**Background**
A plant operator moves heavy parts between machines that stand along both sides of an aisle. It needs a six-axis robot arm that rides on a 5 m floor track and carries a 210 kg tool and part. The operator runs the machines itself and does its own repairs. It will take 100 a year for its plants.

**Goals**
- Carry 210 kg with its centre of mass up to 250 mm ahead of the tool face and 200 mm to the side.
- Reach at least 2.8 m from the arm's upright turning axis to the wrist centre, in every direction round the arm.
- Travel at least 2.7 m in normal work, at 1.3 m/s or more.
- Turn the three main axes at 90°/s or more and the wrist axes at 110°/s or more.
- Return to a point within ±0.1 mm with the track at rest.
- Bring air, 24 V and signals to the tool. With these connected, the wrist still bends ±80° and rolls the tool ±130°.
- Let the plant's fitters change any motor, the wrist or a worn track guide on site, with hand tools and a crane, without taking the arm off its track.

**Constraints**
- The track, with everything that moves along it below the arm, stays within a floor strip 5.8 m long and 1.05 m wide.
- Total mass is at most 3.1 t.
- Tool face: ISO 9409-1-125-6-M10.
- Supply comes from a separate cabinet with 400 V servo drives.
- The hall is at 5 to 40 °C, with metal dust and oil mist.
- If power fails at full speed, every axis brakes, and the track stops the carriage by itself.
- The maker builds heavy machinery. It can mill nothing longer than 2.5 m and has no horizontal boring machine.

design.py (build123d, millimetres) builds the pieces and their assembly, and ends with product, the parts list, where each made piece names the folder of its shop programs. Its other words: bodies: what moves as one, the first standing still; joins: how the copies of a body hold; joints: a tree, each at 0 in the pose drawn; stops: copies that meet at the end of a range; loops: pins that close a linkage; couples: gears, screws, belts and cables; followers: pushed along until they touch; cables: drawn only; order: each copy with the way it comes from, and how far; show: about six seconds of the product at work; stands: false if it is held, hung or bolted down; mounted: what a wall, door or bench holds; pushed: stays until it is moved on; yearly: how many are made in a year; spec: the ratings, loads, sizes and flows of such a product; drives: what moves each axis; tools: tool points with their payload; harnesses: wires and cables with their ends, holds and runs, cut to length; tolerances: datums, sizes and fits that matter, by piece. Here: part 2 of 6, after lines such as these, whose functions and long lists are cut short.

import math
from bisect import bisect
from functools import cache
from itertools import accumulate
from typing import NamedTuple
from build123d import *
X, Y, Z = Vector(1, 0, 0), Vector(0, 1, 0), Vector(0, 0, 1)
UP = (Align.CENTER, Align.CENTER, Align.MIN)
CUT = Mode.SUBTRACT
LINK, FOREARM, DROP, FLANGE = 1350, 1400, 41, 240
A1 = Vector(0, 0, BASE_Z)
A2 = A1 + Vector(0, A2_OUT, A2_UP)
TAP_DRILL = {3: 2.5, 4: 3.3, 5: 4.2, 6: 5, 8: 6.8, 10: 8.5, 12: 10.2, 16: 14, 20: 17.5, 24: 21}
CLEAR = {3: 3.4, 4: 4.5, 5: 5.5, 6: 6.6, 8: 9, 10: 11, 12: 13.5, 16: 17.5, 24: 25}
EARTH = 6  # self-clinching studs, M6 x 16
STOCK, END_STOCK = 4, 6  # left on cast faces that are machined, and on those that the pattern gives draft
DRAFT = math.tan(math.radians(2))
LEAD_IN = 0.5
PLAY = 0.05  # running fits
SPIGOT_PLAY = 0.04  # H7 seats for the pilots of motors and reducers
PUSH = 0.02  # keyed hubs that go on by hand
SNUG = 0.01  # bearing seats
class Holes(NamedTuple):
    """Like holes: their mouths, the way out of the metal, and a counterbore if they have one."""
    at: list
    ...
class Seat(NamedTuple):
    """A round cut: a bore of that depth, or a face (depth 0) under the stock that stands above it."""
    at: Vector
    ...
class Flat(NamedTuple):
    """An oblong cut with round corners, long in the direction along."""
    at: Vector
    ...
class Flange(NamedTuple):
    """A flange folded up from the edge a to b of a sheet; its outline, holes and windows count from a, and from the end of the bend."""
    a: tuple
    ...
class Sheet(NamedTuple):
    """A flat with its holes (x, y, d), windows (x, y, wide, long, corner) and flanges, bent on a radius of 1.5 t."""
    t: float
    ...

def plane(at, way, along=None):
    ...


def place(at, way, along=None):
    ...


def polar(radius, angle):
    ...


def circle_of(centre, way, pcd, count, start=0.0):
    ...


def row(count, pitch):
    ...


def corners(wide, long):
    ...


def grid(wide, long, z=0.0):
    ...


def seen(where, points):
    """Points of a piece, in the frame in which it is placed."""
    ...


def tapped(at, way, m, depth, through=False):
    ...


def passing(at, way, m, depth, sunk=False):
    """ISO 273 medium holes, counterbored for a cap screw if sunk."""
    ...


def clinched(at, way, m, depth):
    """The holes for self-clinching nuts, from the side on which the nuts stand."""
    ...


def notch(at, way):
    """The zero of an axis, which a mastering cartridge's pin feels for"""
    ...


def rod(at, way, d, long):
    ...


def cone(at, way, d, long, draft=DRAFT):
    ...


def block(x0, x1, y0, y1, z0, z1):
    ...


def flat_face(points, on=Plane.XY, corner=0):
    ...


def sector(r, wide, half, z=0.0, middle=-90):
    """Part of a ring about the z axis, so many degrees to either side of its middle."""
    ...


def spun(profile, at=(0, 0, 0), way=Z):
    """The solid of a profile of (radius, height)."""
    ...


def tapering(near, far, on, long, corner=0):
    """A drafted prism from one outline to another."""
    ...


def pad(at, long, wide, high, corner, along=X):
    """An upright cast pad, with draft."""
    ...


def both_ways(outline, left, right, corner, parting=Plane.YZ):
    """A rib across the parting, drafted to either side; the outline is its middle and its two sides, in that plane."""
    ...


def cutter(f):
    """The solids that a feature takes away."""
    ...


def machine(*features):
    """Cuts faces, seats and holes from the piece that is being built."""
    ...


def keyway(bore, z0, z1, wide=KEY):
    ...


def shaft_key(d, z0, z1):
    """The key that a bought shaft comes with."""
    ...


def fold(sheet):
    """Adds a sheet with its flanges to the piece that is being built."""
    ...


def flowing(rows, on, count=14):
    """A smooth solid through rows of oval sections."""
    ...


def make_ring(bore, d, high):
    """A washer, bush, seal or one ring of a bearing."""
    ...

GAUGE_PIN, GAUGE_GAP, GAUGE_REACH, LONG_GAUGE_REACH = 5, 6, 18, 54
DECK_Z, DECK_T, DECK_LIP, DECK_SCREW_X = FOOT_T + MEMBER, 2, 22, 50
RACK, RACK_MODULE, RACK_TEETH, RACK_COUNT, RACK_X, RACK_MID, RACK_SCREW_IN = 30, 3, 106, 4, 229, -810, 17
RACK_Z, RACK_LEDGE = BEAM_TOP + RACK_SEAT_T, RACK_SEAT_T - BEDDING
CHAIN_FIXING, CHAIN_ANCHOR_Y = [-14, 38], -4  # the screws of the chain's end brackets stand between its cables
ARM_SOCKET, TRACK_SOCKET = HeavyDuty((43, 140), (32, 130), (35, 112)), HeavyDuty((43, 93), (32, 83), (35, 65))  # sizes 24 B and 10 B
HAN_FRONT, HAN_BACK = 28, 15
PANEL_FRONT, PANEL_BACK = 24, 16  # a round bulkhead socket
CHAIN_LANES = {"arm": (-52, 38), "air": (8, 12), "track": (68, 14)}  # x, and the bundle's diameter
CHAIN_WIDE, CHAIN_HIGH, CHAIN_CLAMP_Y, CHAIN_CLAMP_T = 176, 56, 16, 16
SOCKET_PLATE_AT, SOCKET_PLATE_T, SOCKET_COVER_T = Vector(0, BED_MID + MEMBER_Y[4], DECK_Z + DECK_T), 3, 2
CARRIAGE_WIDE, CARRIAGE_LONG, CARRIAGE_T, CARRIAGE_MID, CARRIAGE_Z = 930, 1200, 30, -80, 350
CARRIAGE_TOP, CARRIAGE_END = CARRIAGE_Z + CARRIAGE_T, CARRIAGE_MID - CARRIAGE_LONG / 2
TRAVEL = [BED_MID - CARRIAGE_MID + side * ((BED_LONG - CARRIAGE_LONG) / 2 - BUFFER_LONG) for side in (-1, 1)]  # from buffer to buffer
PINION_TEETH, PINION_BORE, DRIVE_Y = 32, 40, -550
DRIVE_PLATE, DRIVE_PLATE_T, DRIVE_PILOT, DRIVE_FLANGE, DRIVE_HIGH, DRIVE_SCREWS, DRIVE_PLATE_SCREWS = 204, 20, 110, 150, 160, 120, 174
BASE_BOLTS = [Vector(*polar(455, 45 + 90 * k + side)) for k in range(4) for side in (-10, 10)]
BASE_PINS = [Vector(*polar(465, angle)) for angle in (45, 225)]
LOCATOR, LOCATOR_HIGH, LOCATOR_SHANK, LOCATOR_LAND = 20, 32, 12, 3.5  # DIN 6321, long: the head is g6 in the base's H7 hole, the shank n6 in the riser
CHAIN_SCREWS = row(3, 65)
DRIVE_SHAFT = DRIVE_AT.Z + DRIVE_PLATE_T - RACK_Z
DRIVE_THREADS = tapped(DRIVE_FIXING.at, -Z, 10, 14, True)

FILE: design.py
@cache
def make_track_drive():
    """A compact servo gear actuator, 205 long: its two planetary stages sit in the pilot and the flange, and its short motor, brake and resolver above them. Its inside is."""
    with BuildPart() as case:
        with BuildSketch():
            RectangleRounded(DRIVE_FLANGE, DRIVE_FLANGE, 8)
        extrude(amount=14)
        for z0, z1, side in ((14, 52, 126), (52, 56, 118), (56, 84, 126), (84, 88, 118), (88, 116, 126)):
            with BuildSketch(Plane.XY.offset(z0)):
                Rectangle(side, side)
                Circle(0.55 * side, mode=Mode.INTERSECT)
            extrude(amount=z1 - z0)
        with BuildSketch(Plane.XY.offset(116)) as top:
            Rectangle(DRIVE_FLANGE + 10, DRIVE_FLANGE + 10)
            chamfer(top.vertices(), 16)
        extrude(amount=DRIVE_HIGH - 116)
        add(rod((0, 0, 0), -Z, DRIVE_PILOT, 45))
        add(spun([(30, DRIVE_HIGH), (30, DRIVE_HIGH - 8), (56, DRIVE_HIGH - 8), (56, DRIVE_HIGH)]), mode=CUT)
        add([rod(p, -Z, 12, 6) for p in circle_of(Z * (DRIVE_HIGH - 2), Z, 86, 8)])
        add(rod((0, 0, -45), Z, 55 + 2 * PLAY, 80), mode=CUT)
        add(rod((0, 0, -20), Z, 80, 30 + 2 * PLAY), mode=CUT)
        machine(DRIVE_THREADS)
    return case.part


@cache
def make_track_drive_shaft():
    with BuildPart() as shaft:
        add(rod((0, 0, 34), -Z, 55, 34 + DRIVE_SHAFT - RACK))
        add(rod((0, 0, -20 + PLAY), Z, 78, 30))
        add(rod((0, 0, 1 - DRIVE_SHAFT), Z, PINION_BORE, RACK))
        add(block(0, PINION_BORE / 2 + 3, -6, 6, 2 - DRIVE_SHAFT, RACK - DRIVE_SHAFT))
        add(rod((0, 0, -DRIVE_SHAFT), Z, 12, 30), mode=CUT)
    return shaft.part


@cache
def make_lubricator():
    """Its spout drips on the rack's teeth."""
    with BuildPart() as lubricator:
        Cylinder(28, 95, align=UP)
        fillet(lubricator.edges().sort_by(Axis.Z)[-1], 12)
        add([rod((0, 0, 0), -Z, 12, 20), rod((0, 0, 0), -Z, 8, CARRIAGE_TOP - RACK_Z - RACK - 2)])
    return lubricator.part


# ---------------------------------------------------------------- Energy chain
CHAIN_R, CHAIN_LINKS_IN_BEND, CHAIN_CHEEK = 195, 9, 10
CHAIN_PITCH = math.pi * CHAIN_R / CHAIN_LINKS_IN_BEND
CHAIN_UPPER = math.ceil(-TRAVEL[0] / 2 / CHAIN_PITCH)
CHAIN_ROLLING, CHAIN_LYING = 5, 22  # links of the lower run: those that go with the bend, and those that stay on the bed
CHAIN_LOW = DECK_Z + 2 * DECK_T + CHAIN_HIGH / 2
CHAIN_TOP = CHAIN_LOW + 2 * CHAIN_R
CHAIN_END = CARRIAGE_END - 30
CHAIN_BEND = CHAIN_END - CHAIN_UPPER * CHAIN_PITCH
CHAIN_GROMMET_Y = CHAIN_END + 4
BRACKET_T, BRACKET_WIDE, BRACKET_SHELF = 5, 190, 70
BRACKET_HIGH = CHAIN_TOP - CHAIN_HIGH / 2 - CARRIAGE_Z - 2.5 * BRACKET_T
CHAIN_BRACKET = Sheet(BRACKET_T, [(-BRACKET_WIDE / 2, 0), (BRACKET_WIDE / 2, 0), (BRACKET_WIDE / 2, BRACKET_HIGH), (-BRACKET_WIDE / 2, BRACKET_HIGH)],
                      [(x, CARRIAGE_T / 2, CLEAR[8]) for x in CHAIN_SCREWS],
                      flanges=[Flange((BRACKET_WIDE / 2, BRACKET_HIGH), (-BRACKET_WIDE / 2, BRACKET_HIGH), BRACKET_SHELF)])
CHAIN_BRACKET_HOLES = passing([Vector(x, BRACKET_HIGH + 2.5 * BRACKET_T, CARRIAGE_END - CHAIN_END + 16) for x in CHAIN_FIXING], Y, 6, BRACKET_T)
BRACKET_GUSSET = Sheet(BRACKET_T, [(0, 8), (8, 0), (BRACKET_SHELF, 0), (BRACKET_SHELF, 4), (4, BRACKET_SHELF), (0, BRACKET_SHELF)])


@cache
def make_chain_bracket():
    with BuildPart() as bracket:
        fold(CHAIN_BRACKET)
        machine(CHAIN_BRACKET_HOLES)
    return bracket.part


@cache
def make_bracket_gusset():
    with BuildPart() as gusset:
        fold(BRACKET_GUSSET)
    return gusset.part


def chain_links(first, count):
    """Links, counted from the carriage and built about the middle of the bend: cheeks that lap in turn, and two bars to a link."""
    pins = [Vector(0, k * CHAIN_PITCH, CHAIN_R) for k in range(CHAIN_UPPER, 0, -1)]
    pins += [Vector(0, *polar(CHAIN_R, 90 + 180 * k / CHAIN_LINKS_IN_BEND)) for k in range(CHAIN_LINKS_IN_BEND + 1)]
    pins += [Vector(0, k * CHAIN_PITCH, -CHAIN_R) for k in range(1, CHAIN_ROLLING + CHAIN_LYING + 1)]
    solids = []
    for k in range(first, first + count):
        a, b = pins[k:k + 2]
        link, half, lap = Plane((a + b) / 2, x_dir=X, z_dir=X.cross(b - a)).location, (b - a).length / 2, 3 * (k % 2)
        high = CHAIN_HIGH / 2 - lap / 3
        cheek = [(-half - 12, 10 - high), (-half, -high), (half, -high), (half + 12, 10 - high), (half + 12, high - 10), (half, high), (-half, high), (-half - 12, high - 10)]
        for x in (-CHAIN_WIDE / 2 + lap, CHAIN_WIDE / 2 - CHAIN_CHEEK - lap):
            solids.append(Solid.extrude(flat_face(cheek, Plane.YZ.offset(x)), X * CHAIN_CHEEK).moved(link))
        for z in (4 - CHAIN_HIGH / 2, CHAIN_HIGH / 2 - 8):
            solids.append(block(5 - CHAIN_WIDE / 2, CHAIN_WIDE / 2 - 5, -13, 13, z, z + 4).moved(link))
    return solids


CHAIN_MOVING, CHAIN_SPLIT = CHAIN_UPPER + CHAIN_LINKS_IN_BEND + CHAIN_ROLLING, CHAIN_ROLLING * CHAIN_PITCH
CHAIN_FOOT_Z, CHAIN_FOOT_T = SOCKET_PLATE_AT.Z + SOCKET_PLATE_T - CHAIN_LOW - CHAIN_R, 7
CHAIN_FOOT_HOLES = passing([Vector(x, CHAIN_ANCHOR_Y - CHAIN_BEND, CHAIN_FOOT_Z + CHAIN_FOOT_T) for x in CHAIN_FIXING], Z, 6, CHAIN_FOOT_T)


@cache
def make_energy_chain():
    """The upper run and the bend, with the end bracket and cable clamp at the carriage."""
    with BuildPart() as chain:
        add(chain_links(0, CHAIN_MOVING))
        add(block(-CHAIN_WIDE, CHAIN_WIDE, CHAIN_SPLIT, CHAIN_SPLIT + CHAIN_PITCH, -2 * CHAIN_R, 0), mode=CUT)
        end, under = CHAIN_UPPER * CHAIN_PITCH, CHAIN_R - CHAIN_HIGH / 2
        add(block(5 - CHAIN_WIDE / 2, CHAIN_WIDE / 2 - 5, end - 28, end - 4, under, under + 8))
        add(block(5 - CHAIN_WIDE / 2, CHAIN_WIDE / 2 - 5, end - 4, end - 4 + CHAIN_CLAMP_T, under + 4, under + CHAIN_HIGH - 4))
        add([rod((x, end - 5, CHAIN_R), Y, d, CHAIN_CLAMP_T + 2) for x, d in CHAIN_LANES.values()], mode=CUT)
        machine(passing([Vector(x, end - 16, under + 8) for x in CHAIN_FIXING], Z, 6, 8))
    return chain.part


@cache
def make_lower_run():
    """The rest of the chain, with the end bracket and cable clamp on the bed."""
    end, clamp = CHAIN_SPLIT + CHAIN_LYING * CHAIN_PITCH, CHAIN_CLAMP_Y - CHAIN_BEND - CHAIN_CLAMP_T / 2
    with BuildPart() as chain:
        add(chain_links(CHAIN_MOVING, CHAIN_LYING))
        add(block(-CHAIN_WIDE, CHAIN_WIDE, CHAIN_SPLIT - CHAIN_PITCH, CHAIN_SPLIT, -2 * CHAIN_R, 0), mode=CUT)
        add(block(5 - CHAIN_WIDE / 2, CHAIN_WIDE / 2 - 5, end - 12, clamp, CHAIN_FOOT_Z, CHAIN_FOOT_Z + CHAIN_FOOT_T))
        add(block(-CHAIN_WIDE / 2, CHAIN_WIDE / 2, clamp, clamp + CHAIN_CLAMP_T, CHAIN_FOOT_Z, CHAIN_HIGH / 2 - CHAIN_R))
        add([rod((x, clamp, -CHAIN_R), Y, d, CHAIN_CLAMP_T) for x, d in CHAIN_LANES.values()], mode=CUT)
        machine(CHAIN_FOOT_HOLES)
    return chain.part


class Motor(NamedTuple):
    flange: float
    body: float
    long: float
    pilot: float
    pcd: float
    screw: int
    shaft: float
    shaft_long: float
    flange_t: float
    cap: float  # the resolver's cap, as a share of the body


class Reducer(NamedTuple):
    """A cycloidal unit along z from its output face; the case's flange lies between the two heights of rim."""
    hub: float
    case: float
    flange: float
    long: float
    start: float
    rim: tuple
    bore: float
    hub_screws: tuple  # pitch circle, count, thread
    case_screws: tuple
    races: tuple  # where the two main bearings begin, their width and their depth
    aside: float = 0  # how far the input lies off the axis


MAIN_MOTOR = Motor(190, 172, 255, 180, 215, 12, 38, 58, 20, 0.86)
WRIST_MOTOR = Motor(126, 112, 240, 110, 130, 8, 20, 28, 14, 1.04)
REDUCER = {1: Reducer(300, 390, 470, 136, 11, (11, 39), 125, (240, 12, 16), (435, 16, 12), (18, 66, 22, 12), 160),
           2: Reducer(280, 340, 410, 141, 14, (99, 129), 52, (240, 12, 16), (376, 16, 12), (34, 104, 24, 12)),
           3: Reducer(220, 270, 330, 122, 10, (85, 110), 52, (150, 12, 16), (300, 16, 10), (34, 90, 20, 10)),
           4: Reducer(180, 176, 250, 90, 13, (13, 86), 52, (164, 24, 8), (230, 10, 8), (24, 60, 14, 8)),
           5: Reducer(124, 160, 200, 78, 8, (60, 78), 26, (104, 18, 8), (180, 12, 8), (12, 40, 12, 3)),
           6: Reducer(120, 156, 196, 76, 4, (4, 24), 26, (100, 12, 8), (176, 8, 8), (22, 46, 12, 6))}
HUB_START, CASE_START = {1: 15, 2: 0, 3: 15, 4: 7.5, 5: 10, 6: 15}, {1: 11.25, 2: 0, 3: 11.25, 4: 0, 5: 15, 6: 22.5}
A4_SCREWS = (1, 4, 5, 6, 7, 10)  # of each twelve places, those that a driver reaches past the wrist body
DOWEL, DOWEL_LONG, DOWEL_ANGLE = 8, 20, {4: 0, 6: 30}  # on the outputs' screw circles
A3_DOWEL, A3_DOWEL_LONG, A3_DOWEL_PCD = 12, 30, 190  # outside the screws
DOWEL_LAND = {DOWEL: 1.6, A3_DOWEL: 2.5}  # what is left round on a diamond pin, as in DIN 6321 C
CASE_TIES, CASE_DOWEL = (54, 126, 234, 306), 18  # on the screw circle of reducer 4, for its drive case
REDUCER_CAP = (52, 7)  # it closes the far end of the bore of reducers 2 and 3
A1_GAUGE_Z, A2_GAUGE_Z, A3_GAUGE_Z, A6_GAUGE_R, A6_GAUGE = 26, 36, 43, 70, 6  # where the zeros lie on the cases; axis 6 is zeroed by a pin through the flange
ZERO = {1: notch(Vector(-REDUCER[1].flange / 2, 0, A1_GAUGE_Z), -X), 2: notch(Vector(0, REDUCER[2].case / 2, A2_GAUGE_Z), Y), 3: notch(Vector(0, REDUCER[3].case / 2, A3_GAUGE_Z), Y),
        6: Holes([Vector(0, A6_GAUGE_R, REDUCER[6].start)], -Z, A6_GAUGE, 8)}
RATIO = {1: 256, 2: 267, 3: 252, 4: 67, 5: 73, 6: 155}
HUB_THREAD = 1.5  # depth of the output's tapped holes, in diameters
SHAFT_THREAD, INPUT_WEB = tapped([Z * MAIN_MOTOR.shaft_long], Z, 12, 28), 12  # DIN 332: its screw draws the sun gear onto the shaft


def hub_circle(axis, centre, way):
    return [p for k, p in enumerate(circle_of(centre, way, *REDUCER[axis].hub_screws[:2], HUB_START[axis])) if axis != 4 or k % 12 in A4_SCREWS]


def dowel_place(axis, centre, way):
    return circle_of(centre, way, REDUCER[axis].hub_screws[0], 1, DOWEL_ANGLE[axis])


def case_circle(axis, centre, way):
    return circle_of(centre, way, *REDUCER[axis].case_screws[:2], CASE_START[axis])


def a3_dowel(centre, way, d):
    return Holes(circle_of(centre, way, A3_DOWEL_PCD, 1), way, d, A3_DOWEL_LONG / 2 + 1, "ream")


@cache
def make_diamond_dowel(d, long):
    """A spigot centres the joint, so the head is relieved along x, toward the spigot's axis, and only clocks it. The shank is pressed in."""
    head, shank, half, land = (d - SNUG) / 2, (d + PUSH) / 2, long / 2, DOWEL_LAND[d] / 2
    side = [(land, -head), (0.35 * d, 0), (land, head)]
    with BuildPart() as pin:
        add(spun([(0, 0), (head, 0), (head, half - 2), (head - LEAD_IN, half), (0, half)]))
        extrude(flat_face([*side, *((-x, -y) for x, y in side)]), half, dir=Z, mode=Mode.INTERSECT)
        add(spun([(0, 0), (shank, 0), (shank, 1 - half), (shank - LEAD_IN, -half), (0, -half)]))
    return pin.part


def dowel_at(point):
    """A diamond pin in a face across the z axis, with its head up and its relief toward that axis."""
    return place(point, Z, point)


def on_case_4(*angles):
    """Places on the back of reducer 4."""
    return [Vector(*polar(REDUCER[4].case_screws[0] / 2, angle), REDUCER[4].rim[1]) for angle in angles]


CASE_THREADS = tapped(on_case_4(*CASE_TIES), Z, 8, 15)


def output_long(axis):
    return REDUCER[axis].long - (14 if axis > 4 else 9)


def hub_holes(axis):
    r = REDUCER[axis]
    m = r.hub_screws[2]
    if axis == 5:  # bolted right through
        return passing(hub_circle(axis, Z * output_long(axis), Z), Z, m, output_long(axis), True)
    return tapped(hub_circle(axis, Vector(), -Z), -Z, m, HUB_THREAD * m + 2)


def case_holes(axis):
    r = REDUCER[axis]
    way, z = (Z, r.rim[1]) if axis == 5 else (-Z, r.rim[0])
    return passing(case_circle(axis, Z * z, way), way, r.case_screws[2], r.rim[1] - r.rim[0], axis == 6)


def motor_circle(motor, centre, way):
    return circle_of(centre, way, motor.pcd, 4, 45)


def motor_fixing(motor):
    return passing(motor_circle(motor, -Z * motor.flange_t, -Z), -Z, motor.screw, motor.flange_t)


def motor_seat(motor, at, way, depth=5):
    """The pilot bore and the four threads for a motor."""
    return [Seat(at, way, motor.pilot + SPIGOT_PLAY, depth, fit=True), tapped(motor_circle(motor, at, way), way, motor.screw, 1.5 * motor.screw + 2)]


def socket_places(motor):
    """Where the power and the resolver socket stand on a motor."""
    return [Vector(motor.body / 2, y, z - motor.long) for y, z in ((20, 105), (-20, 62))]


@cache
def make_motor_case(motor):
    """Stator housing, along -z from the flange face."""
    m = motor
    with BuildPart() as case:
        with BuildSketch() as flange:
            Rectangle(m.flange, m.flange)
            chamfer(flange.vertices(), 0.06 * m.flange)
        extrude(amount=-m.flange_t)
        with BuildSketch(Plane.XY.offset(-m.flange_t)):
            RectangleRounded(m.body, m.body, 4)
            with Locations(*[(p.X, p.Y) for p in motor_circle(m, Vector(), Z)]):
                RectangleRounded(3.2 * m.screw, 3.2 * m.screw, m.screw, mode=CUT)
        extrude(amount=-(m.long - m.flange_t - 28))
        with BuildSketch(Plane.XY.offset(-m.flange_t - 12)), GridLocations(0.34 * m.body, m.body, 2, 2):
            Rectangle(6, 5)
        extrude(amount=-(m.long - m.flange_t - 40), mode=CUT)
        with BuildSketch(Plane.XY.offset(28 - m.long)) as cap:
            Rectangle(m.cap * m.body, m.cap * m.body)
            chamfer(cap.vertices(), 0.6 * (1.12 - m.cap) * m.body)
        extrude(amount=-28)
        Cylinder(m.pilot / 2, 4, align=UP)
        room, shaft = 0.33 * m.body, m.shaft / 2 + PLAY
        add(spun([(0, 5), (shaft, 5), (shaft, -24), (room, -24), (room, 40 - m.long), (0.6 * room, 40 - m.long), (0.6 * room, 8 - m.long), (0, 8 - m.long)]), mode=CUT)
        machine(motor_fixing(m))
    return case.part


@cache
def make_motor_rotor(motor):
    m = motor
    drum, shaft = 0.33 * m.body - 1, m.shaft / 2
    with BuildPart() as rotor:
        add(spun([(0, m.shaft_long), (shaft - 1, m.shaft_long), (shaft, m.shaft_long - 1), (shaft, -24 - PLAY), (drum, -24 - PLAY), (drum, 85 - m.long + PLAY),
                  (shaft, 85 - m.long + PLAY), (shaft, 12 - m.long), (0, 12 - m.long)]))
        add(shaft_key(m.shaft, 8, m.shaft_long - 3))
        if m == MAIN_MOTOR:
            machine(SHAFT_THREAD)
    return rotor.part


def make_motor_brake(motor):
    return make_ring(motor.shaft + 2 * PLAY, 0.66 * motor.body, 45)


def make_motor_resolver(motor):
    return make_ring(motor.shaft + 1, 0.396 * motor.body, 22)


SOCKET_UP, SOCKET_OUT = 17, 26


@cache
def make_motor_socket():
    """An M23 angled socket that swivels on the motor; its mouth is on +x."""
    with BuildPart() as socket:
        Box(26, 26, 3, align=UP)
        Cylinder(11, SOCKET_UP + 11.5, align=UP)
        add(rod((0, 0, SOCKET_UP), X, 22, SOCKET_OUT))
    return socket.part


@cache
def make_reducer_case(axis):
    r = REDUCER[axis]
    (low, high), (first, second, wide, deep), hub = r.rim, r.races, r.hub / 2
    outside = [(r.case / 2, r.start), (r.case / 2, low)] * (low > r.start) + [(r.flange / 2, low), (r.flange / 2, high)] + [(r.case / 2, high), (r.case / 2, r.long)] * (high < r.long)
    end = [(r.bore / 2, r.long), (r.bore / 2, r.long - 8), (hub + 1, r.long - 8)]
    races = [p for z in (second, first) for p in ((hub + 1, z + wide), (hub + deep, z + wide), (hub + deep, z), (hub + 1, z))]
    with BuildPart() as case:
        add(spun([(hub + 1, r.start), *outside, *end, *races]))
        if r.aside:
            add(rod((0, -r.aside, r.long), -Z, 52, 42), mode=CUT)
        if axis == 4:
            machine(CASE_THREADS, Holes(on_case_4(CASE_DOWEL), Z, DOWEL + PUSH, DOWEL_LONG / 2 + 1))
        if axis == 5:
            machine(Holes(hub_circle(axis, Z * r.long, Z), Z, 15, 8))
        if axis in ZERO:
            machine(ZERO[axis])
        machine(case_holes(axis))
    return case.part


@cache
def make_reducer_output(axis):
    r = REDUCER[axis]
    (first, second, wide, deep), hub, end = r.races, r.hub / 2, output_long(axis)
    races = [p for z in (first, second) for p in ((hub, z - PLAY), (hub - deep, z - PLAY), (hub - deep, z + wide + PLAY), (hub, z + wide + PLAY))]
    top = [(hub, r.long - 44), (r.aside - 26, r.long - 44), (r.aside - 26, end)] if r.aside else [(hub, end)]
    with BuildPart() as output:
        add(spun([(r.bore / 2, 0), (hub - LEAD_IN, 0), (hub, LEAD_IN), *races, *top, (r.bore / 2, end)]))
        if axis in DOWEL_ANGLE:
            machine(Holes(dowel_place(axis, Vector(), -Z), -Z, DOWEL + PUSH, DOWEL_LONG / 2 + 1))
        if axis == 3:
            machine(a3_dowel(Vector(), -Z, A3_DOWEL + PUSH))
        machine(hub_holes(axis))
    return output.part


def make_main_bearing(axis):
    r = REDUCER[axis]
    return make_ring(r.hub - 2 * r.races[3] + 2 * PLAY, r.hub + 2 * r.races[3], r.races[2])


@cache
def make_input_gear(long):
    """A main reducer's sun gear, on a sleeve that is keyed and screwed to the motor's shaft."""
    bore, end, screw = (MAIN_MOTOR.shaft + SNUG) / 2, MAIN_MOTOR.shaft_long, CLEAR[SHAFT_THREAD.d] / 2
    with BuildPart() as gear:
        add(spun([(bore, 6), (25, 6), (25, long), (10, long), (10, end + INPUT_WEB), (screw, end + INPUT_WEB), (screw, end), (bore, end)]))
        add(keyway(MAIN_MOTOR.shaft, 6, MAIN_MOTOR.shaft_long), mode=CUT)
    return gear.part


# ---------------------------------------------------------------- Base, about the middle of its foot
BASE_FOOT, BASE_FOOT_D, BASE_FOOT_T, BASE_WALL, BASE_BACK = 816, 1000, 36, 16, -310
BASE_SIDE, BASE_CORNER, BASE_HIGH = (406, 378), (432, 296), 250  # to the side and to the corner faces, at the foot and at BASE_HIGH
BASE_CROWN = [(170, 235), (176, 218), (238, 218), (246, 238), (330, 226), (440, 174)]
BASE_SEAT, BASE_SEAT_UNDER = 229, 195
LINER_Z = (BASE_SEAT_UNDER - 10, BASE_SEAT + output_long(1))  # a smooth tube in the bore of axis 1, in which the two bundles turn
BASE_WINDOW, BASE_WINDOW_Z = (215, 84), 128
BOX_X, BOX_Z, BOX_DEEP, BOX_T = (-225, 150), (6, 310), (205, 120), 3
BOX_WAY = (-112, 78, 112, 60, 20)  # cable opening
CABLE_PLATE, CABLE_PLATE_T, CABLE_PLATE_FIXING = (176, 76), 24, [Vector(x, 22) for x in row(2, 156)]
BASE_PLATE_AT = place((BOX_WAY[0], BASE_BACK, BOX_WAY[1] - 3), -Y)
BOX_SCREWS = [Vector(55 + x, BASE_BACK, 100 + z) for x, z in corners(100, 100)]
BASE_BLOCK = (90, 60, 22)  # between each pair of bolts
# Axis 1 turns more than once round, so its stop is a slider, which the column's lug drags against either buffer at 186 degrees.
# A buffer is a block of honeycomb, renewed after a crash. It stands the drive's peak (44 kN), and beyond that crushes by 14 degrees:
# with the slider's friction it takes 4.7 kJ at 70 kN, and the brake the rest of the stretched arm's 7 kJ
A1_STOP_R, A1_STOP_Z, A1_LUG_HALF, A1_OVERRUN, A1_CRUSH = 275, 218, 6, 6, 14
SLIDER_FOOT, SLIDER_HORN, A1_BUFFER, A1_STOP_PAD = (35.6, 12, 33.8), (22, 4.5, 80), (35.6, 12, 33), (74, 56, 52)  # arcs about axis 1: width, half angle, height
SLIDER_PLAY, STOP_GROOVE_CORNER, STOP_COVER_T, STOP_SLOT_CORNER = 0.2, 8, 12, 4
A1_STOP_TRAVEL, A1_STOP_TOP = A1_OVERRUN + A1_LUG_HALF + SLIDER_HORN[1], A1_STOP_Z + SLIDER_FOOT[2] + SLIDER_PLAY
A1_BUFFER_ANGLE = A1_STOP_TRAVEL + SLIDER_FOOT[1]
STOP_GROOVE_HALF, STOP_FACE_R = A1_BUFFER_ANGLE + 2 * A1_BUFFER[1], A1_STOP_R + 2
STOP_COVER_HOLES = passing([Vector(*polar(A1_STOP_R + r, angle - 90), STOP_COVER_T) for angle in row(8, 14) for r in row(2, 52)], Z, 8, STOP_COVER_T)
A1_GAUGE = tapped([Vector(-REDUCER[1].flange / 2 - GAUGE_GAP - GAUGE_REACH, 0, BASE_SEAT + A1_GAUGE_Z)], -X, 12, 16, True)
BASE_CUTS = {"foot": [Seat(Vector(), -Z, BASE_FOOT_D + 20, 0, STOCK, cored=580), Seat(Z * BASE_SEAT_UNDER, -Z, 276, 0, STOCK, cored=125)],
             "top": [Seat(Z * (BASE_SEAT + 6), Z, 346, 0, STOCK, cored=125), Seat(Z * (BASE_SEAT + 6), Z, REDUCER[1].hub + SPIGOT_PLAY, 6, cored=125, fit=True),
                     *[Seat(p + Z * BASE_FOOT_T, Z, 50, 2) for p in BASE_BOLTS]],
             "gauge": [Flat(A1_GAUGE.at[0] - Vector(14, 0, 11.5), Z, Y, 66, 28, 0, 26)]}
BASE_FIXING = passing([p + Z * (BASE_FOOT_T - 2) for p in BASE_BOLTS], Z, 24, BASE_FOOT_T - 2)
BASE_HUB_HOLES = passing(hub_circle(1, Z * BASE_SEAT_UNDER, -Z), -Z, 16, BASE_SEAT - BASE_SEAT_UNDER)
BASE_HOLES = [BASE_FIXING, BASE_HUB_HOLES, Holes([p + Z * (BASE_FOOT_T + BASE_BLOCK[2]) for p in BASE_PINS], Z, LOCATOR, BASE_FOOT_T + BASE_BLOCK[2], "ream"),
              tapped(BOX_SCREWS + seen(BASE_PLATE_AT, CABLE_PLATE_FIXING), -Y, 8, BASE_WALL, True), tapped([p + Z * (A1_STOP_TOP - STOP_COVER_T) for p in STOP_COVER_HOLES.at], Z, 8, 16), A1_GAUGE]


def octagon(z, wall=0):
    side, corner = (a + (b - a) * z / BASE_HIGH - wall for a, b in (BASE_SIDE, BASE_CORNER))
    short = corner * math.sqrt(2) - side
    return [(side, -short), (side, short), (short, side), (-short, side), (-side, short), (-side, -short), (-short, -side), (short, -side)]


@cache
def base_body():
    """The base as its pattern has it, before the back is cut away for the connection box."""
    with BuildPart() as body:
        add(tapering(octagon(0), octagon(BASE_HIGH), Plane.XY, BASE_HIGH, 30))
        add(spun([(0, -STOCK), (520, -STOCK), (520, BASE_CROWN[-1][1]), *BASE_CROWN[:0:-1], (BASE_CROWN[0][0], BASE_CROWN[0][1] + STOCK), (0, BASE_CROWN[0][1] + STOCK)]), mode=Mode.INTERSECT)
        add(tapering(corners(BASE_FOOT, BASE_FOOT), corners(BASE_FOOT - 3, BASE_FOOT - 3), Plane.XY.offset(-STOCK), BASE_FOOT_T + STOCK) & cone(-Z * STOCK, Z, BASE_FOOT_D, 60))
        long, wide, high = BASE_BLOCK
        add([pad(Vector(*polar(445, angle), BASE_FOOT_T - 1), long, wide, high + 1, 8, Vector(*polar(1, angle))) for angle in (45, 135, 225, 315)])
        wide, half, high = A1_STOP_PAD
        levels = [sector(STOP_FACE_R, wide + 2 * DRAFT * down, half + down / 100, A1_STOP_TOP + STOCK - down) for down in (high + STOCK, 0)]
        add([Solid.make_loft([face.fillet_2d(10, face.vertices()).outer_wire() for face in levels], True), pad(A1_GAUGE.at[0] + Vector(5, 0, -20), 22, 40, 33, 4)])
    return body.part


@cache
def base_room():
    roof = [(0, BASE_SEAT_UNDER - STOCK), (142, BASE_SEAT_UNDER - STOCK), (150, 186), (230, 190), (270, 202), (326, 202), (440, 150)]  # it carries the arm's tilt
    with BuildPart() as room:
        add(tapering(octagon(-10, BASE_WALL + 3), octagon(BASE_HIGH, BASE_WALL + 3), Plane.XY.offset(-10), BASE_HIGH + 10, 20))
        add(spun([(0, -10), (520, -10), (520, roof[-1][1]), *roof[::-1]]), mode=Mode.INTERSECT)
        add(block(-500, 500, -500, BASE_BACK + BASE_WALL, -20, 300), mode=CUT)
        add(rod((0, 0, 150), Z, REDUCER[1].bore, 100))
        for angle in (45, 135, 225, 315):
            out = Vector(*polar(1, angle))
            shift = X * (0 if out.Y > 0 else 1)
            add(Solid.extrude(flat_face(corners(BASE_WINDOW[0] - 45 * shift.X, BASE_WINDOW[1]), plane(out * 290 + Z * BASE_WINDOW_Z + (Vector(out.X, -out.Y) * 32 * shift.X), out, Z.cross(out)), 16), out * 130))
        x, z, wide, high, corner = BOX_WAY
        add(Solid.extrude(flat_face(corners(wide, high), plane((x, BASE_BACK + 40, z), -Y), corner), -Y * 60))
        add(block(BOX_X[0] - 4, BOX_X[1] + 4, -440, BASE_BACK, -10, 280))
    return room.part


def stop_groove(z=A1_STOP_TOP):
    """The slider's groove, with the room for a buffer at either end; its outline runs through the centres of its corners."""
    return sector(A1_STOP_R, SLIDER_FOOT[0] + 2 * (SLIDER_PLAY - STOP_GROOVE_CORNER), STOP_GROOVE_HALF - math.degrees(STOP_GROOVE_CORNER / A1_STOP_R), z).outer_wire()


@cache
def make_base():
    with BuildPart() as base:
        add(base_body())
        add(base_room(), mode=CUT)
        machine(*(f for cuts in BASE_CUTS.values() for f in cuts), *BASE_HOLES)
        extrude(sector(STOP_FACE_R, A1_STOP_PAD[0] + 4, A1_STOP_PAD[1] + 1, A1_STOP_TOP), STOCK + 1, dir=Z, mode=CUT)
        extrude(Face(stop_groove().offset_2d(STOP_GROOVE_CORNER)), A1_STOP_TOP - A1_STOP_Z, dir=-Z, mode=CUT)
    return base.part


@cache
def make_stop_slider():
    with BuildPart() as slider:
        for wide, half, high in (SLIDER_FOOT, SLIDER_HORN):
            extrude(sector(A1_STOP_R, wide, half), high, dir=Z)
    return slider.part


def stop_cover_outline():
    return sector(A1_STOP_R, A1_STOP_PAD[0] - 5, A1_STOP_PAD[1] - 1)


def stop_slot():
    """The slot for the slider's horn; its outline runs through the centres of its corners."""
    return sector(A1_STOP_R, SLIDER_HORN[0] + 1 - 2 * STOP_SLOT_CORNER, SLIDER_HORN[1] + A1_STOP_TRAVEL + A1_CRUSH + 1).outer_wire()


@cache
def make_stop_cover():
    with BuildPart() as cover:
        extrude(stop_cover_outline(), STOP_COVER_T, dir=Z)
        extrude(Face(stop_slot().offset_2d(STOP_SLOT_CORNER)), STOP_COVER_T, dir=Z, mode=CUT)
        machine(STOP_COVER_HOLES)
    return cover.part


@cache
def make_buffer_block():
    """It is cut to the groove's arc and to its round end; z = 0 is half way up."""
    wide, half, high = A1_BUFFER
    with BuildPart() as buffer:
        extrude(sector(A1_STOP_R, wide, 2 * half, middle=A1_BUFFER_ANGLE + 2 * half - 90), high / 2, dir=Z, both=True)
        extrude(Face(stop_groove(0).offset_2d(STOP_GROOVE_CORNER)), high, dir=Z, both=True, mode=Mode.INTERSECT)
    return buffer.part


# ---------------------------------------------------------------- Connection box
BOX_HIGH = BOX_Z[1] - BOX_Z[0]
BOX_LEAN = math.degrees(math.atan2(BOX_DEEP[0] - BOX_DEEP[1], BOX_HIGH))
BOX_SLOPE, BOX_BEND = math.hypot(BOX_DEEP[0] - BOX_DEEP[1], BOX_HIGH), 2.5 * BOX_T
BOX_BACK_AT = place(A1 + Vector(0, BASE_BACK, 0), -Y)  # x across, y up
BOX_FACE = plane(A1 + Vector(0, BASE_BACK - BOX_DEEP[0], BOX_Z[0]), Vector(0, *polar(1, 180 - BOX_LEAN)))  # x across, y up the slope
BOARD, BOARD_AT, BOARD_SCREWS, BOARD_UP = (180, 84), (30, 215), [(x, y) for x in row(3, 84) for y in row(2, 72)], 10
STANDOFF = 4.2  # the shank of a self-clinching M3 standoff

LID, LID_X, LID_GAP, FOAM = (232, 290), 30, 2, 3  # distance rings let the lid squeeze its gasket by a third
LID_WINDOW, EARTH_STUD = (LID[0] - 36, LID[1] - 36), (-125, 60)
LID_SCREWS = [(LID_X + x, BOX_SLOPE / 2 + y) for x, y in corners(LID[0] - 18, LID[1] - 18)]
MOTOR_SOCKET, DATA_SOCKET, MEDIA_SOCKET = (-122, 215), (-195, 262), (-165, 135)
AIR_SOCKET = Vector(CHAIN_LANES["air"][0], BASE_BACK - 150, BOX_Z[0])  # in the floor
MOTOR_SOCKET_SCREWS = [(MOTOR_SOCKET[0] + x, MOTOR_SOCKET[1] + y) for x, y in corners(*ARM_SOCKET.screws)]


def box_shell():
    left, right, low, high = BOX_X[0] + BOX_BEND, BOX_X[1] - BOX_BEND, BOX_Z[0] + BOX_T, BOX_Z[1] - BOX_T
    deep = lambda z: BOX_DEEP[0] - (z - BOX_Z[0]) * (BOX_DEEP[0] - BOX_DEEP[1]) / BOX_HIGH - BOX_BEND - BOX_T / math.cos(math.radians(BOX_LEAN))
    side = [(0, 0), (high - low, 0), (high - low, deep(high) - 6), (high - low - 6, deep(high - 6)), (6, deep(low + 6)), (0, deep(low) - 8)]
    holes = [(p.X, p.Z, CLEAR[8]) for p in BOX_SCREWS]
    return Sheet(BOX_T, [(left, low), (right, low), (right, high), (left, high)], holes, [(BOX_WAY[0], BOX_WAY[1] + 3, CABLE_PLATE[0] + 2 * LID_GAP, CABLE_PLATE[1] + 2 * LID_GAP, 8 + LID_GAP)],
                 [Flange((right, low), (right, high), 0, outline=side), Flange((left, high), (left, low), 0, outline=[(high - low - u, v) for u, v in side[::-1]])])


def box_hood():
    """Floor, face and roof in one; its flat is seen from inside, so x runs the other way."""
    sets = [BOX_BEND * math.tan(math.radians(angle / 2)) for angle in (90 + BOX_LEAN, 90 - BOX_LEAN)]
    a, b, c, d = (-BOX_X[1], sets[0]), (-BOX_X[0], sets[0]), (-BOX_X[0], BOX_SLOPE - sets[1]), (-BOX_X[1], BOX_SLOPE - sets[1])
    return Sheet(BOX_T, [a, b, c, d], [(-x, y, 20.4) for x, y in (DATA_SOCKET, MEDIA_SOCKET)],
                 [(-LID_X, BOX_SLOPE / 2, *LID_WINDOW, 10), (-MOTOR_SOCKET[0], MOTOR_SOCKET[1], *ARM_SOCKET.window, 3)],
                 [Flange(a, b, BOX_DEEP[0] - sets[0], 90 + BOX_LEAN, [(BOX_X[1] - AIR_SOCKET.X, AIR_SOCKET.Y - BASE_BACK + BOX_DEEP[0] - sets[0], 16.4)]),
                  Flange(c, d, BOX_DEEP[1] - sets[1], 90 - BOX_LEAN)])


BOX_SHELL, BOX_HOOD = box_shell(), box_hood()
STANDOFF_HOLES = Holes([Vector(BOARD_AT[0] + x, BOARD_AT[1] + y, BOX_T) for x, y in BOARD_SCREWS], Z, STANDOFF, BOX_T)
BOX_HOOD_AT = BOX_FACE.location * Rot(0, 180, 0)
BOX_HOOD_HOLES = [*(clinched([Vector(-x, y, BOX_T) for x, y in places], Z, m, BOX_T) for places, m in ((LID_SCREWS, 5), (MOTOR_SOCKET_SCREWS, 4))),
                  Holes([Vector(-EARTH_STUD[0], EARTH_STUD[1], BOX_T)], Z, EARTH, BOX_T)]
LID_GASKET = Sheet(FOAM, corners(*LID), [(x, y, 10.5) for x, y in corners(LID[0] - 18, LID[1] - 18)], [(0, 0, *LID_WINDOW, 10)])
BOX_LID = Sheet(2, corners(*LID), [(x, y, CLEAR[5]) for x, y in corners(LID[0] - 18, LID[1] - 18)])


@cache
def make_box_shell():
    with BuildPart() as shell:
        fold(BOX_SHELL)
        machine(STANDOFF_HOLES)
    return shell.part


@cache
def make_box_hood():
    with BuildPart() as hood:
        fold(BOX_HOOD)
        machine(*BOX_HOOD_HOLES)
    return hood.part


@cache
def make_box_lid():
    with BuildPart() as lid:
        fold(BOX_LID)
    return lid.part


@cache
def make_lid_gasket():
    with BuildPart() as gasket:
        fold(LID_GASKET)
    return gasket.part


@cache
def make_plate_seal():
    """A foam strip round the cable plate, which the box's window squeezes by a third."""
    with BuildPart() as seal:
        with BuildSketch(), Locations((0, 6)):
            RectangleRounded(*(side + 2 * FOAM for side in CABLE_PLATE), 8 + FOAM)
            RectangleRounded(*CABLE_PLATE, 8, mode=CUT)
        extrude(amount=6)
    return seal.part


@cache
def make_resolver_board():
    with BuildPart() as board:
        with BuildSketch():
            Rectangle(*BOARD)
            with Locations(*BOARD_SCREWS):
                Circle(1.6, mode=CUT)
        extrude(amount=1.6)
    return board.part


@cache
def make_heavy_duty_socket(size):
    """With its locking lever."""
    (wide, long), lever = size.window, size.window[1] / 2 - 3
    with BuildPart() as housing:
        with BuildSketch():
            RectangleRounded(*size.flange, 4)
        extrude(amount=5)
        with BuildSketch(Plane.XY.offset(5)):
            RectangleRounded(wide + 8, long + 8, 5)
        extrude(amount=HAN_FRONT - 5)
        with BuildSketch():
            RectangleRounded(wide - 1, long - 1, 4)
        extrude(amount=-HAN_BACK)
        add([block(x - 2, x + 2, -lever, lever, 10, 22) for x in row(2, 46)])
        machine(passing(grid(*size.screws, 5), Z, 4, 5))
    return housing.part


@cache
def make_panel_socket(thread):
    """A round bulkhead socket: its flange lies on z = 0, and its thread goes through the panel to a nut."""
    with BuildPart() as socket:
        with BuildSketch():
            RegularPolygon(thread / 2 + 2, 6, major_radius=False)
        extrude(amount=6)
        add([rod((0, 0, 0), Z, thread - 3, PANEL_FRONT), rod((0, 0, 0), -Z, thread, PANEL_BACK)])
    return socket.part


# ---------------------------------------------------------------- Rotating column, about the middle of the base's foot
SHOULDER = A2 - A1
TAIL, TAIL_D, TAIL_X = Vector(0, -380, 580), 150, (-112, 142, 172)
BALANCER_X, BALANCER_PIN = 200, 40
COLUMN_ROWS = [(-395, 526, 636, -104, 134, 5), (-330, 484, 650, -126, 137, 4.5), (-250, 420, 655, -160, 139, 4.5), (-160, 350, 662, -190, 139, 4.5),
               (-60, 322, 684, -204, 138, 4.5), (40, 322, 736, -198, 118, 4.5), (140, 350, 800, -180, 72, 4.5), (250, 425, 856, -158, 50, 4.5), (345, 476, 872, -140, 46, 4.5)]  # y, z from and to, x from and to, fullness
COLUMN_ROOM = [(-300, 492, 628, -116, 122, 4.5), (-250, 446, 634, -138, 122, 4.5), (-160, 374, 642, -170, 121, 4.5), (-60, 342, 664, -185, 118, 4.5),
               (40, 342, 714, -179, 98, 4.5), (140, 372, 776, -161, 52, 4.5), (235, 438, 826, -142, 32, 4.5)]
RING_Z, RING_D, GEAR_ROOM, COLUMN_FLOOR, A1_MOTOR_Z = 268, 480, 375, 398, 455
A1_MOTOR = Vector(0, -REDUCER[1].aside, A1_MOTOR_Z)
FEED_PAD = (90, 130, -240, -66)  # x and y, from and to: it joins the motor's pedestal to the right wall, through which a riser feeds it
DRUM = [(RING_D / 2 - 2, RING_Z - END_STOCK), (RING_D / 2, 300), (224, 308), (218, 372), (200, 394), (120, 402)]
HEAD_D, HEAD_X, HEAD_BORE, RECESS_D, A2_SEAT_X, A2_MOTOR_X = 470, 55, 376, 340, -4, -42
HEAD = [(HEAD_D / 2 - 3, HEAD_X), (HEAD_D / 2, 0), (HEAD_D / 2 - 6, -50), (HEAD_D / 2 - 20, -105), (RECESS_D / 2 + 26, -150), (RECESS_D / 2 + 12, -160)]
STOP_R, STOP_D, STOP_STUD, STOP_ANGLES = 262, 50, 24, (-62, 97)
STOP_WEB, STOP_WEB_R, STOP_BACKS = 85, (32, 34.5, 31), (62, 30)  # each pin's boss is webbed into the head at 45 degrees: the web's run, its radius at the front, the parting and the back; how far each boss reaches to the left
A1_LUG_R, A1_LUG_Z = 295, (272, 312)  # its flanks point at the axis, and meet the slider's flat
TAIL_PAD, TAIL_PAD_X = (-322, 640, 36, 44), (-84, 108)  # for the brackets of further hoses
HEAD_BAR, HEAD_BAR_X = (99, 710, 40, 44), 118  # the bar across the head's rear side
WINDOW_RIM, WINDOW_RIM_X = (-125, 642, 250, 50), 133  # the flat rim on the right of the top window
BUFFER_AT = [SHOULDER + Vector(HEAD_X, *polar(STOP_R, 90 - angle)) for angle in STOP_ANGLES]
CLAMP_FOOT, CLAMP_WIDE, HOSE, THIN_HOSE = 75, 34, 70, 48
COLUMN_CLAMPS = [(Vector(-147, -335, 610), -X), (Vector(0, -420, 505), -Z), (Vector(281, 44, 382), X)]  # the boss's face, and the way out of it
CABLE_PLATE_SCREWS = [p + Z * (COLUMN_FLOOR + 8) for p in CABLE_PLATE_FIXING]
WINDOW_CLAMP, WINDOW_CLAMP_WAY = Vector(122, 66, 412), Vector(0.92, 0.39, 0)  # on the right window's sill; it keeps the swing of axis 2 out of the column
TIE_BOSS, TIE_STUD, TIE_HIGH = 34, 6, 10
COLUMN_TIES = [(Vector(-55, 62, 500), Z, -X), (Vector(-188, 150, 565), -X, Y)]  # for the leads of motors 1 and 2: the boss's face, the way out of it, the way of the leads
COLUMN_CUTS = {"right": [Seat(SHOULDER + X * (A2_SEAT_X + 6), X, REDUCER[2].hub + SPIGOT_PLAY, 6, cored=0, fit=True), Seat(SHOULDER + X * A2_SEAT_X, X, 70, 20, fit=True),
                         Seat(SHOULDER + X * (A2_SEAT_X - 20), X, 56, 24)],
               "left": [Seat(SHOULDER + X * A2_MOTOR_X, -X, 290, 0, STOCK), motor_seat(MAIN_MOTOR, SHOULDER + X * A2_MOTOR_X, -X)[0]],
               "foot": [Seat(Z * RING_Z, -Z, RING_D + 10, 0, END_STOCK, cored=382), Seat(Z * RING_Z, -Z, REDUCER[1].case + SPIGOT_PLAY, 17, cored=382, fit=True)],
               "top": [Flat(A1_MOTOR, Z, X, 200, 200, 0, STOCK), motor_seat(MAIN_MOTOR, A1_MOTOR, Z)[0]]}
A2_HUB_HOLES = passing(hub_circle(2, SHOULDER + X * A2_MOTOR_X, -X), -X, 16, A2_SEAT_X - A2_MOTOR_X, True)
TAIL_SEAT = Seat(TAIL + X * TAIL_X[2], X, BALANCER_PIN, 75, cored=BALANCER_PIN - 8, fit=True)
TAIL_LOCK = tapped([TAIL + Vector(sum(TAIL_X[1:]) / 2, -34, 0)], -Y, 8, 15, True)
A2_GAUGE, CROWN = SHOULDER + Vector(A2_SEAT_X + A2_GAUGE_Z, 0, REDUCER[2].case / 2 + GAUGE_GAP + LONG_GAUGE_REACH), Flat(SHOULDER + Z * (HEAD_D / 2 - 5), Z, X, 140, 120, 0, 6)  # the mastering pad
COLUMN_PILOTS = [Holes(BUFFER_AT, X, TAP_DRILL[10], HEAD_X + max(STOP_BACKS)), Holes(CABLE_PLATE_SCREWS, Z, TAP_DRILL[8], COLUMN_FLOOR + 8 - GEAR_ROOM),
                 Holes([p for p in motor_circle(MAIN_MOTOR, A1_MOTOR, Z) if p.Y > A1_MOTOR.Y], Z, 8.5, A1_MOTOR_Z - GEAR_ROOM)]  # drilled right through, to hold the casting down
COLUMN_HOLES = [A2_HUB_HOLES, tapped([A2_GAUGE], Z, 12, HEAD_D / 2 - 5 - HEAD_BORE / 2 + 2, True), motor_seat(MAIN_MOTOR, SHOULDER + X * A2_MOTOR_X, -X)[1]._replace(depth=18), motor_seat(MAIN_MOTOR, A1_MOTOR, Z)[1],
                tapped(case_circle(1, Z * RING_Z, -Z), -Z, 12, 20), tapped(BUFFER_AT, X, STOP_STUD, 34), tapped(CABLE_PLATE_SCREWS, Z, 8, 14), TAIL_LOCK,
                *[tapped([at], way, TIE_STUD, 11) for at, way, _ in COLUMN_TIES], tapped([WINDOW_CLAMP], Z, 12, 16),
                *[tapped([at], way, 12, 20) for at, way in COLUMN_CLAMPS], tapped([Vector(x, TAIL_PAD[0], TAIL_PAD[1] + TAIL_PAD[3] / 2) for x in (TAIL_PAD_X[0] + 18, TAIL_PAD_X[1] - 18)], Z, 10, 18)]


def stop_web(at, back):
    """Its two flanks run from the boss down to the head, and are drafted from the parting."""
    out, levels = Vector(0, at.Y, at.Z) - SHOULDER, []
    for x, r in zip((HEAD_X, 0, 12 - back), STOP_WEB_R):
        u, v = polar(r, 45)
        levels.append(flat_face([(u, -v), (u, v), (u - STOP_WEB, v + STOP_WEB), (u - STOP_WEB, -v - STOP_WEB)], plane((x, at.Y, at.Z), X, out)).outer_wire())
    return Solid.make_loft(levels, True)


@cache
def column_body():
    with BuildPart() as body:
        add(flowing(COLUMN_ROWS, Plane.YZ))
        add(spun([(0, DRUM[0][1]), *DRUM, (0, DRUM[-1][1])]))
        add(spun([(0, HEAD_X), *HEAD, (0, HEAD[-1][1])], SHOULDER, X))
        add(spun([(0, TAIL_X[2]), (33, TAIL_X[2]), (35, TAIL_X[1]), (TAIL_D / 2 - 12, TAIL_X[1]), (TAIL_D / 2 - 4, TAIL_X[1] - 8), (TAIL_D / 2, 0), (TAIL_D / 2 - 3, TAIL_X[0] + 14), (TAIL_D / 2 - 16, TAIL_X[0]), (0, TAIL_X[0])], TAIL, X))
        for at, back in zip(BUFFER_AT, STOP_BACKS):
            add(spun([(0, 0), (33, 0), (36, -HEAD_X), (32, 12 - HEAD_X - back), (18, -HEAD_X - back), (0, -HEAD_X - back)], at, X))
            add(stop_web(at, back))
            add(cone(at, X, STOP_D + 8, 20, -DRAFT), mode=CUT)
        low, high = A1_LUG_Z
        add(both_ways((A1_LUG_R - 35, (low + high) / 2, 70, high - low), -40, 40, 4) & Solid.extrude(sector(A1_LUG_R - 35, 100, A1_LUG_HALF, middle=90), Z * 400))
        add(both_ways(TAIL_PAD, *TAIL_PAD_X, 5))
        add([both_ways(HEAD_BAR, 0, HEAD_BAR_X, 8), both_ways(WINDOW_RIM, 0, WINDOW_RIM_X, 12)])
        (left, _), (rear, _), (right, _) = COLUMN_CLAMPS
        add([cone(left, X, 46, 70, -DRAFT), cone(right, -X, 46, 200, -DRAFT), rod(rear, Z, 46, 50)])
        add([both_ways((WINDOW_CLAMP.Y, WINDOW_CLAMP.Z - 12, 48, 40), 0, WINDOW_CLAMP.X + 19, 6), cone(COLUMN_TIES[1][0], X, TIE_BOSS, 30, -DRAFT)])
        add(spun([(0, A2_MOTOR_X - STOCK), (RECESS_D / 2 - 14, A2_MOTOR_X - STOCK), (RECESS_D / 2, A2_MOTOR_X - 18), (RECESS_D / 2 + 10, -260), (0, -260)], SHOULDER, X), mode=CUT)
        add(spun([(0, A2_SEAT_X + 6), (HEAD_BORE / 2 - 10, A2_SEAT_X + 6), (HEAD_BORE / 2 - 2, A2_SEAT_X + 14), (HEAD_BORE / 2 + 3, 150), (0, 150)], SHOULDER, X), mode=CUT)
    return body.part


COLUMN_TOP_WINDOW = [(-135, -288), (121, -288), (121, -40), (70, 80), (-135, 80)]
COLUMN_WINDOWS = {"left": ((-130, 90), (470, 590)), "right": ((-40, 120), (WINDOW_CLAMP.Z, 556))}


@cache
def column_room():
    """What the core leaves: the hollow, its three windows, the gear room, and the ways for the input gear and the cables."""
    with BuildPart() as room:
        add(flowing(COLUMN_ROOM, Plane.YZ, 10))
        add(Solid.extrude(flat_face(COLUMN_TOP_WINDOW, Plane.XY.offset(A1_MOTOR_Z + STOCK + 1), 30), Z * 360))
        for side, way in (("left", -1), ("right", 1)):
            (y0, y1), (z0, z1) = COLUMN_WINDOWS[side]
            add(Solid.extrude(flat_face([(y0, z0), (y1, z0), (y1, z1), (y0, z1)], Plane.YZ, 36), X * way * 240))
        add(block(-300, 300, -400, 400, 200, COLUMN_FLOOR), mode=CUT)
        add(Solid.extrude(flat_face(corners(196, 196), Plane(A1_MOTOR + Z * STOCK), 14), -Z * 80), mode=CUT)
        add(block(*FEED_PAD, COLUMN_FLOOR, A1_MOTOR_Z - 2), mode=CUT)
        add([*(rod(p, -Z, 30, 20) for p in CABLE_PLATE_SCREWS), rod(COLUMN_TIES[0][0], -Z, TIE_BOSS, 110)], mode=CUT)
        add(rod(SHOULDER - X * 260, X, RECESS_D + 52, 400), mode=CUT)
        add(spun([(0, RING_Z - 10), (191, RING_Z - 10), (191, RING_Z + 15), (199, RING_Z + 15), (199, GEAR_ROOM - 8), (191, GEAR_ROOM), (REDUCER[1].bore / 2, GEAR_ROOM), (REDUCER[1].bore / 2, 450), (0, 450)]))
        add([rod(A1_MOTOR + Z * 10, -Z, 56, 100), *cutter(Flat(A1_MOTOR - Z * 27, Z, X, 130, 70, 60, -1, 30))])
        add([rod(TAIL - X * 92, X, TAIL_D - 36, 190), rod(TAIL, X, BALANCER_PIN - 8, TAIL_X[2] + 1), block(-92, 98, TAIL.Y, -280, TAIL.Z - 40, TAIL.Z + 40)])
    return room.part


@cache
def make_column():
    with BuildPart() as column:
        add(column_body())
        add(column_room(), mode=CUT)
        machine(*(f for cuts in COLUMN_CUTS.values() for f in cuts), TAIL_SEAT, CROWN, *COLUMN_PILOTS, *COLUMN_HOLES)
    return column.part


@cache
def make_stop_pin():
    """A steel pin with spanner flats and a rubber jacket."""
    with BuildPart() as buffer:
        with BuildSketch():
            RegularPolygon(23, 6, major_radius=False)
        extrude(amount=12)
        add([rod(Z * 12, Z, STOP_D, 50), rod((0, 0, 0), -Z, STOP_STUD, 30)])
        fillet(buffer.edges().sort_by(Axis.Z)[-1], 8)
    return buffer.part


# ---------------------------------------------------------------- Link arm, about axis 2
LINK_FACE, LINK_HUB = (125, 185), (418, 342)  # at axis 2 and at axis 3
LINK_ROWS = [(-203, 131, 142, 158, 26, 10), (-190, 131, 145, 167, 77, 30), (-140, 131, 165, 203, 150, 66), (-80, 131, 195, 245, 189, 84), (0, 133, 232, 297, 205, 90),
             (110, 150, 258, 340, 187, 80), (250, 175, 270, 368, 151, 60), (450, 187, 278, 383, 124, 46), (700, 190, 280, 384, 114, 46), (950, 190, 275, 364, 122, 72),
             (1150, 190, 266, 334, 146, 118), (1270, 190, 262, 315, 163, 145), (1350, 190, 260, 305, 167, 152), (1430, 190, 258, 297, 147, 132),
             (1485, 190, 256, 292, 99, 86), (1515, 190, 254, 288, 26, 20)]  # z; x of the inner face, the crease and the outer face; half widths at the crease and the outer face
LINK_ROOM = [(-115, 153, 172, 204, 118, 50), (-60, 153, 200, 242, 156, 70), (0, 153, 228, 280, 168, 76), (110, 166, 254, 324, 160, 70), (250, 189, 267, 353, 136, 52), (450, 200, 276, 369, 110, 38),
             (700, 203, 278, 370, 101, 38), (950, 203, 273, 351, 109, 64), (1150, 203, 264, 321, 130, 106), (1270, 214, 260, 302, 134, 122), (1350, 214, 258, 292, 136, 126),
             (1430, 214, 256, 284, 108, 98), (1478, 214, 254, 280, 40, 34)]
EAR, EAR_D, EAR_X, EAR_SLOT = Vector(0, -180, -23), 104, (135, 272), 50
LINK_CLAMP_X, LINK_CLAMP_Z, LINK_BOSS_Z = 381, (200, 1070), (430, 575)
HEEL_AT, HEEL = Vector(158, 0, 135), (62, 100, 180)  # the lug on the inner rear edge; it ends short of the rear stop pin
LINK_STOP_X, LINK_STOP_ROOT, LINK_STOP_PAD = 76, (110, 122, 178), (150, 208)  # the peg flares to this root between two values of x, and a pad inside backs it
A3_STOP_R, A3_PEG_ANGLE, A3_PIN_ANGLE, A3_PIN_X, A3_PIN_PAD = 207, 17.5, 27.5, 195, (80, 32)  # the forearm's peg meets either pin a degree past the range
A3_PINS = [Vector(A3_PIN_X, *polar(A3_STOP_R, angle - 90)) + Z * LINK for angle in (-A3_PIN_ANGLE, A3_PIN_ANGLE)]
LINK_ENTRY, LINK_EXIT, LINK_EXIT_WAY = Vector(268, 62, -20), Vector(296, 0, 1290), Vector(0.75, 0, 0.66).normalized()
ENTRY_BORE, EXIT_BORE, SLEEVE_LONG, LINER_T = THIN_HOSE + 26, THIN_HOSE + 22, 120, 3
LINK_STOP = Seat(Vector(LINK_STOP_X, 0, STOP_R), -X, STOP_D + 6, 0, STOCK)
LINK_CUTS = {"inner": [f for axis, z, x, hub in zip((2, 3), (0, LINK), LINK_FACE, LINK_HUB)
                       for f in (Seat(Vector(x, 0, z), -X, hub + 10, 0, END_STOCK, cored=REDUCER[axis].case - 10), Seat(Vector(x, 0, z), -X, REDUCER[axis].case + SPIGOT_PLAY, 14, cored=REDUCER[axis].case - 10, fit=True))]
             + [Seat(p, -X, STOP_D + 6, 0, STOCK) for p in A3_PINS],
             "outer": [Seat(EAR + X * (EAR_X[1] - 8), X, 66, 0, 12), Seat(EAR + X * (EAR_X[1] - 8), X, BALANCER_PIN, EAR_X[1] - 8 - 156, fit=True),
                       *[Seat(Vector(LINK_CLAMP_X, 0, z), X, 56, 0, STOCK) for z in LINK_CLAMP_Z]]}
LINK_BOSSES = [Vector(LINK_CLAMP_X + 8, 0, z) for z in LINK_BOSS_Z]
LINK_PILOTS = Holes(LINK_BOSSES, X, 8.5, 215)  # on through the inner wall, to hold the casting down
PILOT_PAD, PILOT_PAD_X = 18, (274, 288)  # inside the slanting outer wall, on axes 2 and 3: the drill starts square on them, through the hubs
LINK_AXIS_PILOTS = Holes([Vector(x, 0, z) for x, z in zip(PILOT_PAD_X, (0, LINK))], -X, 8.5, 28)  # a screw in the middle of either seat holds it while it is bored; then they vent the arm
EAR_LOCK = tapped([EAR + Vector(245, -EAR_D / 2, 0)], -Y, 8, (EAR_D - BALANCER_PIN) / 2 + 1, True)
LINK_HOLES = [EAR_LOCK, tapped(case_circle(2, X * LINK_FACE[0], -X), -X, 12, 20), tapped(case_circle(3, Vector(LINK_FACE[1], 0, LINK), -X), -X, 10, 17),
              tapped([Vector(LINK_CLAMP_X, 0, z) for z in LINK_CLAMP_Z], X, 12, 16), tapped(LINK_BOSSES, X, 12, 24, True), tapped(A3_PINS, -X, STOP_STUD, A3_PIN_PAD[1], True)]
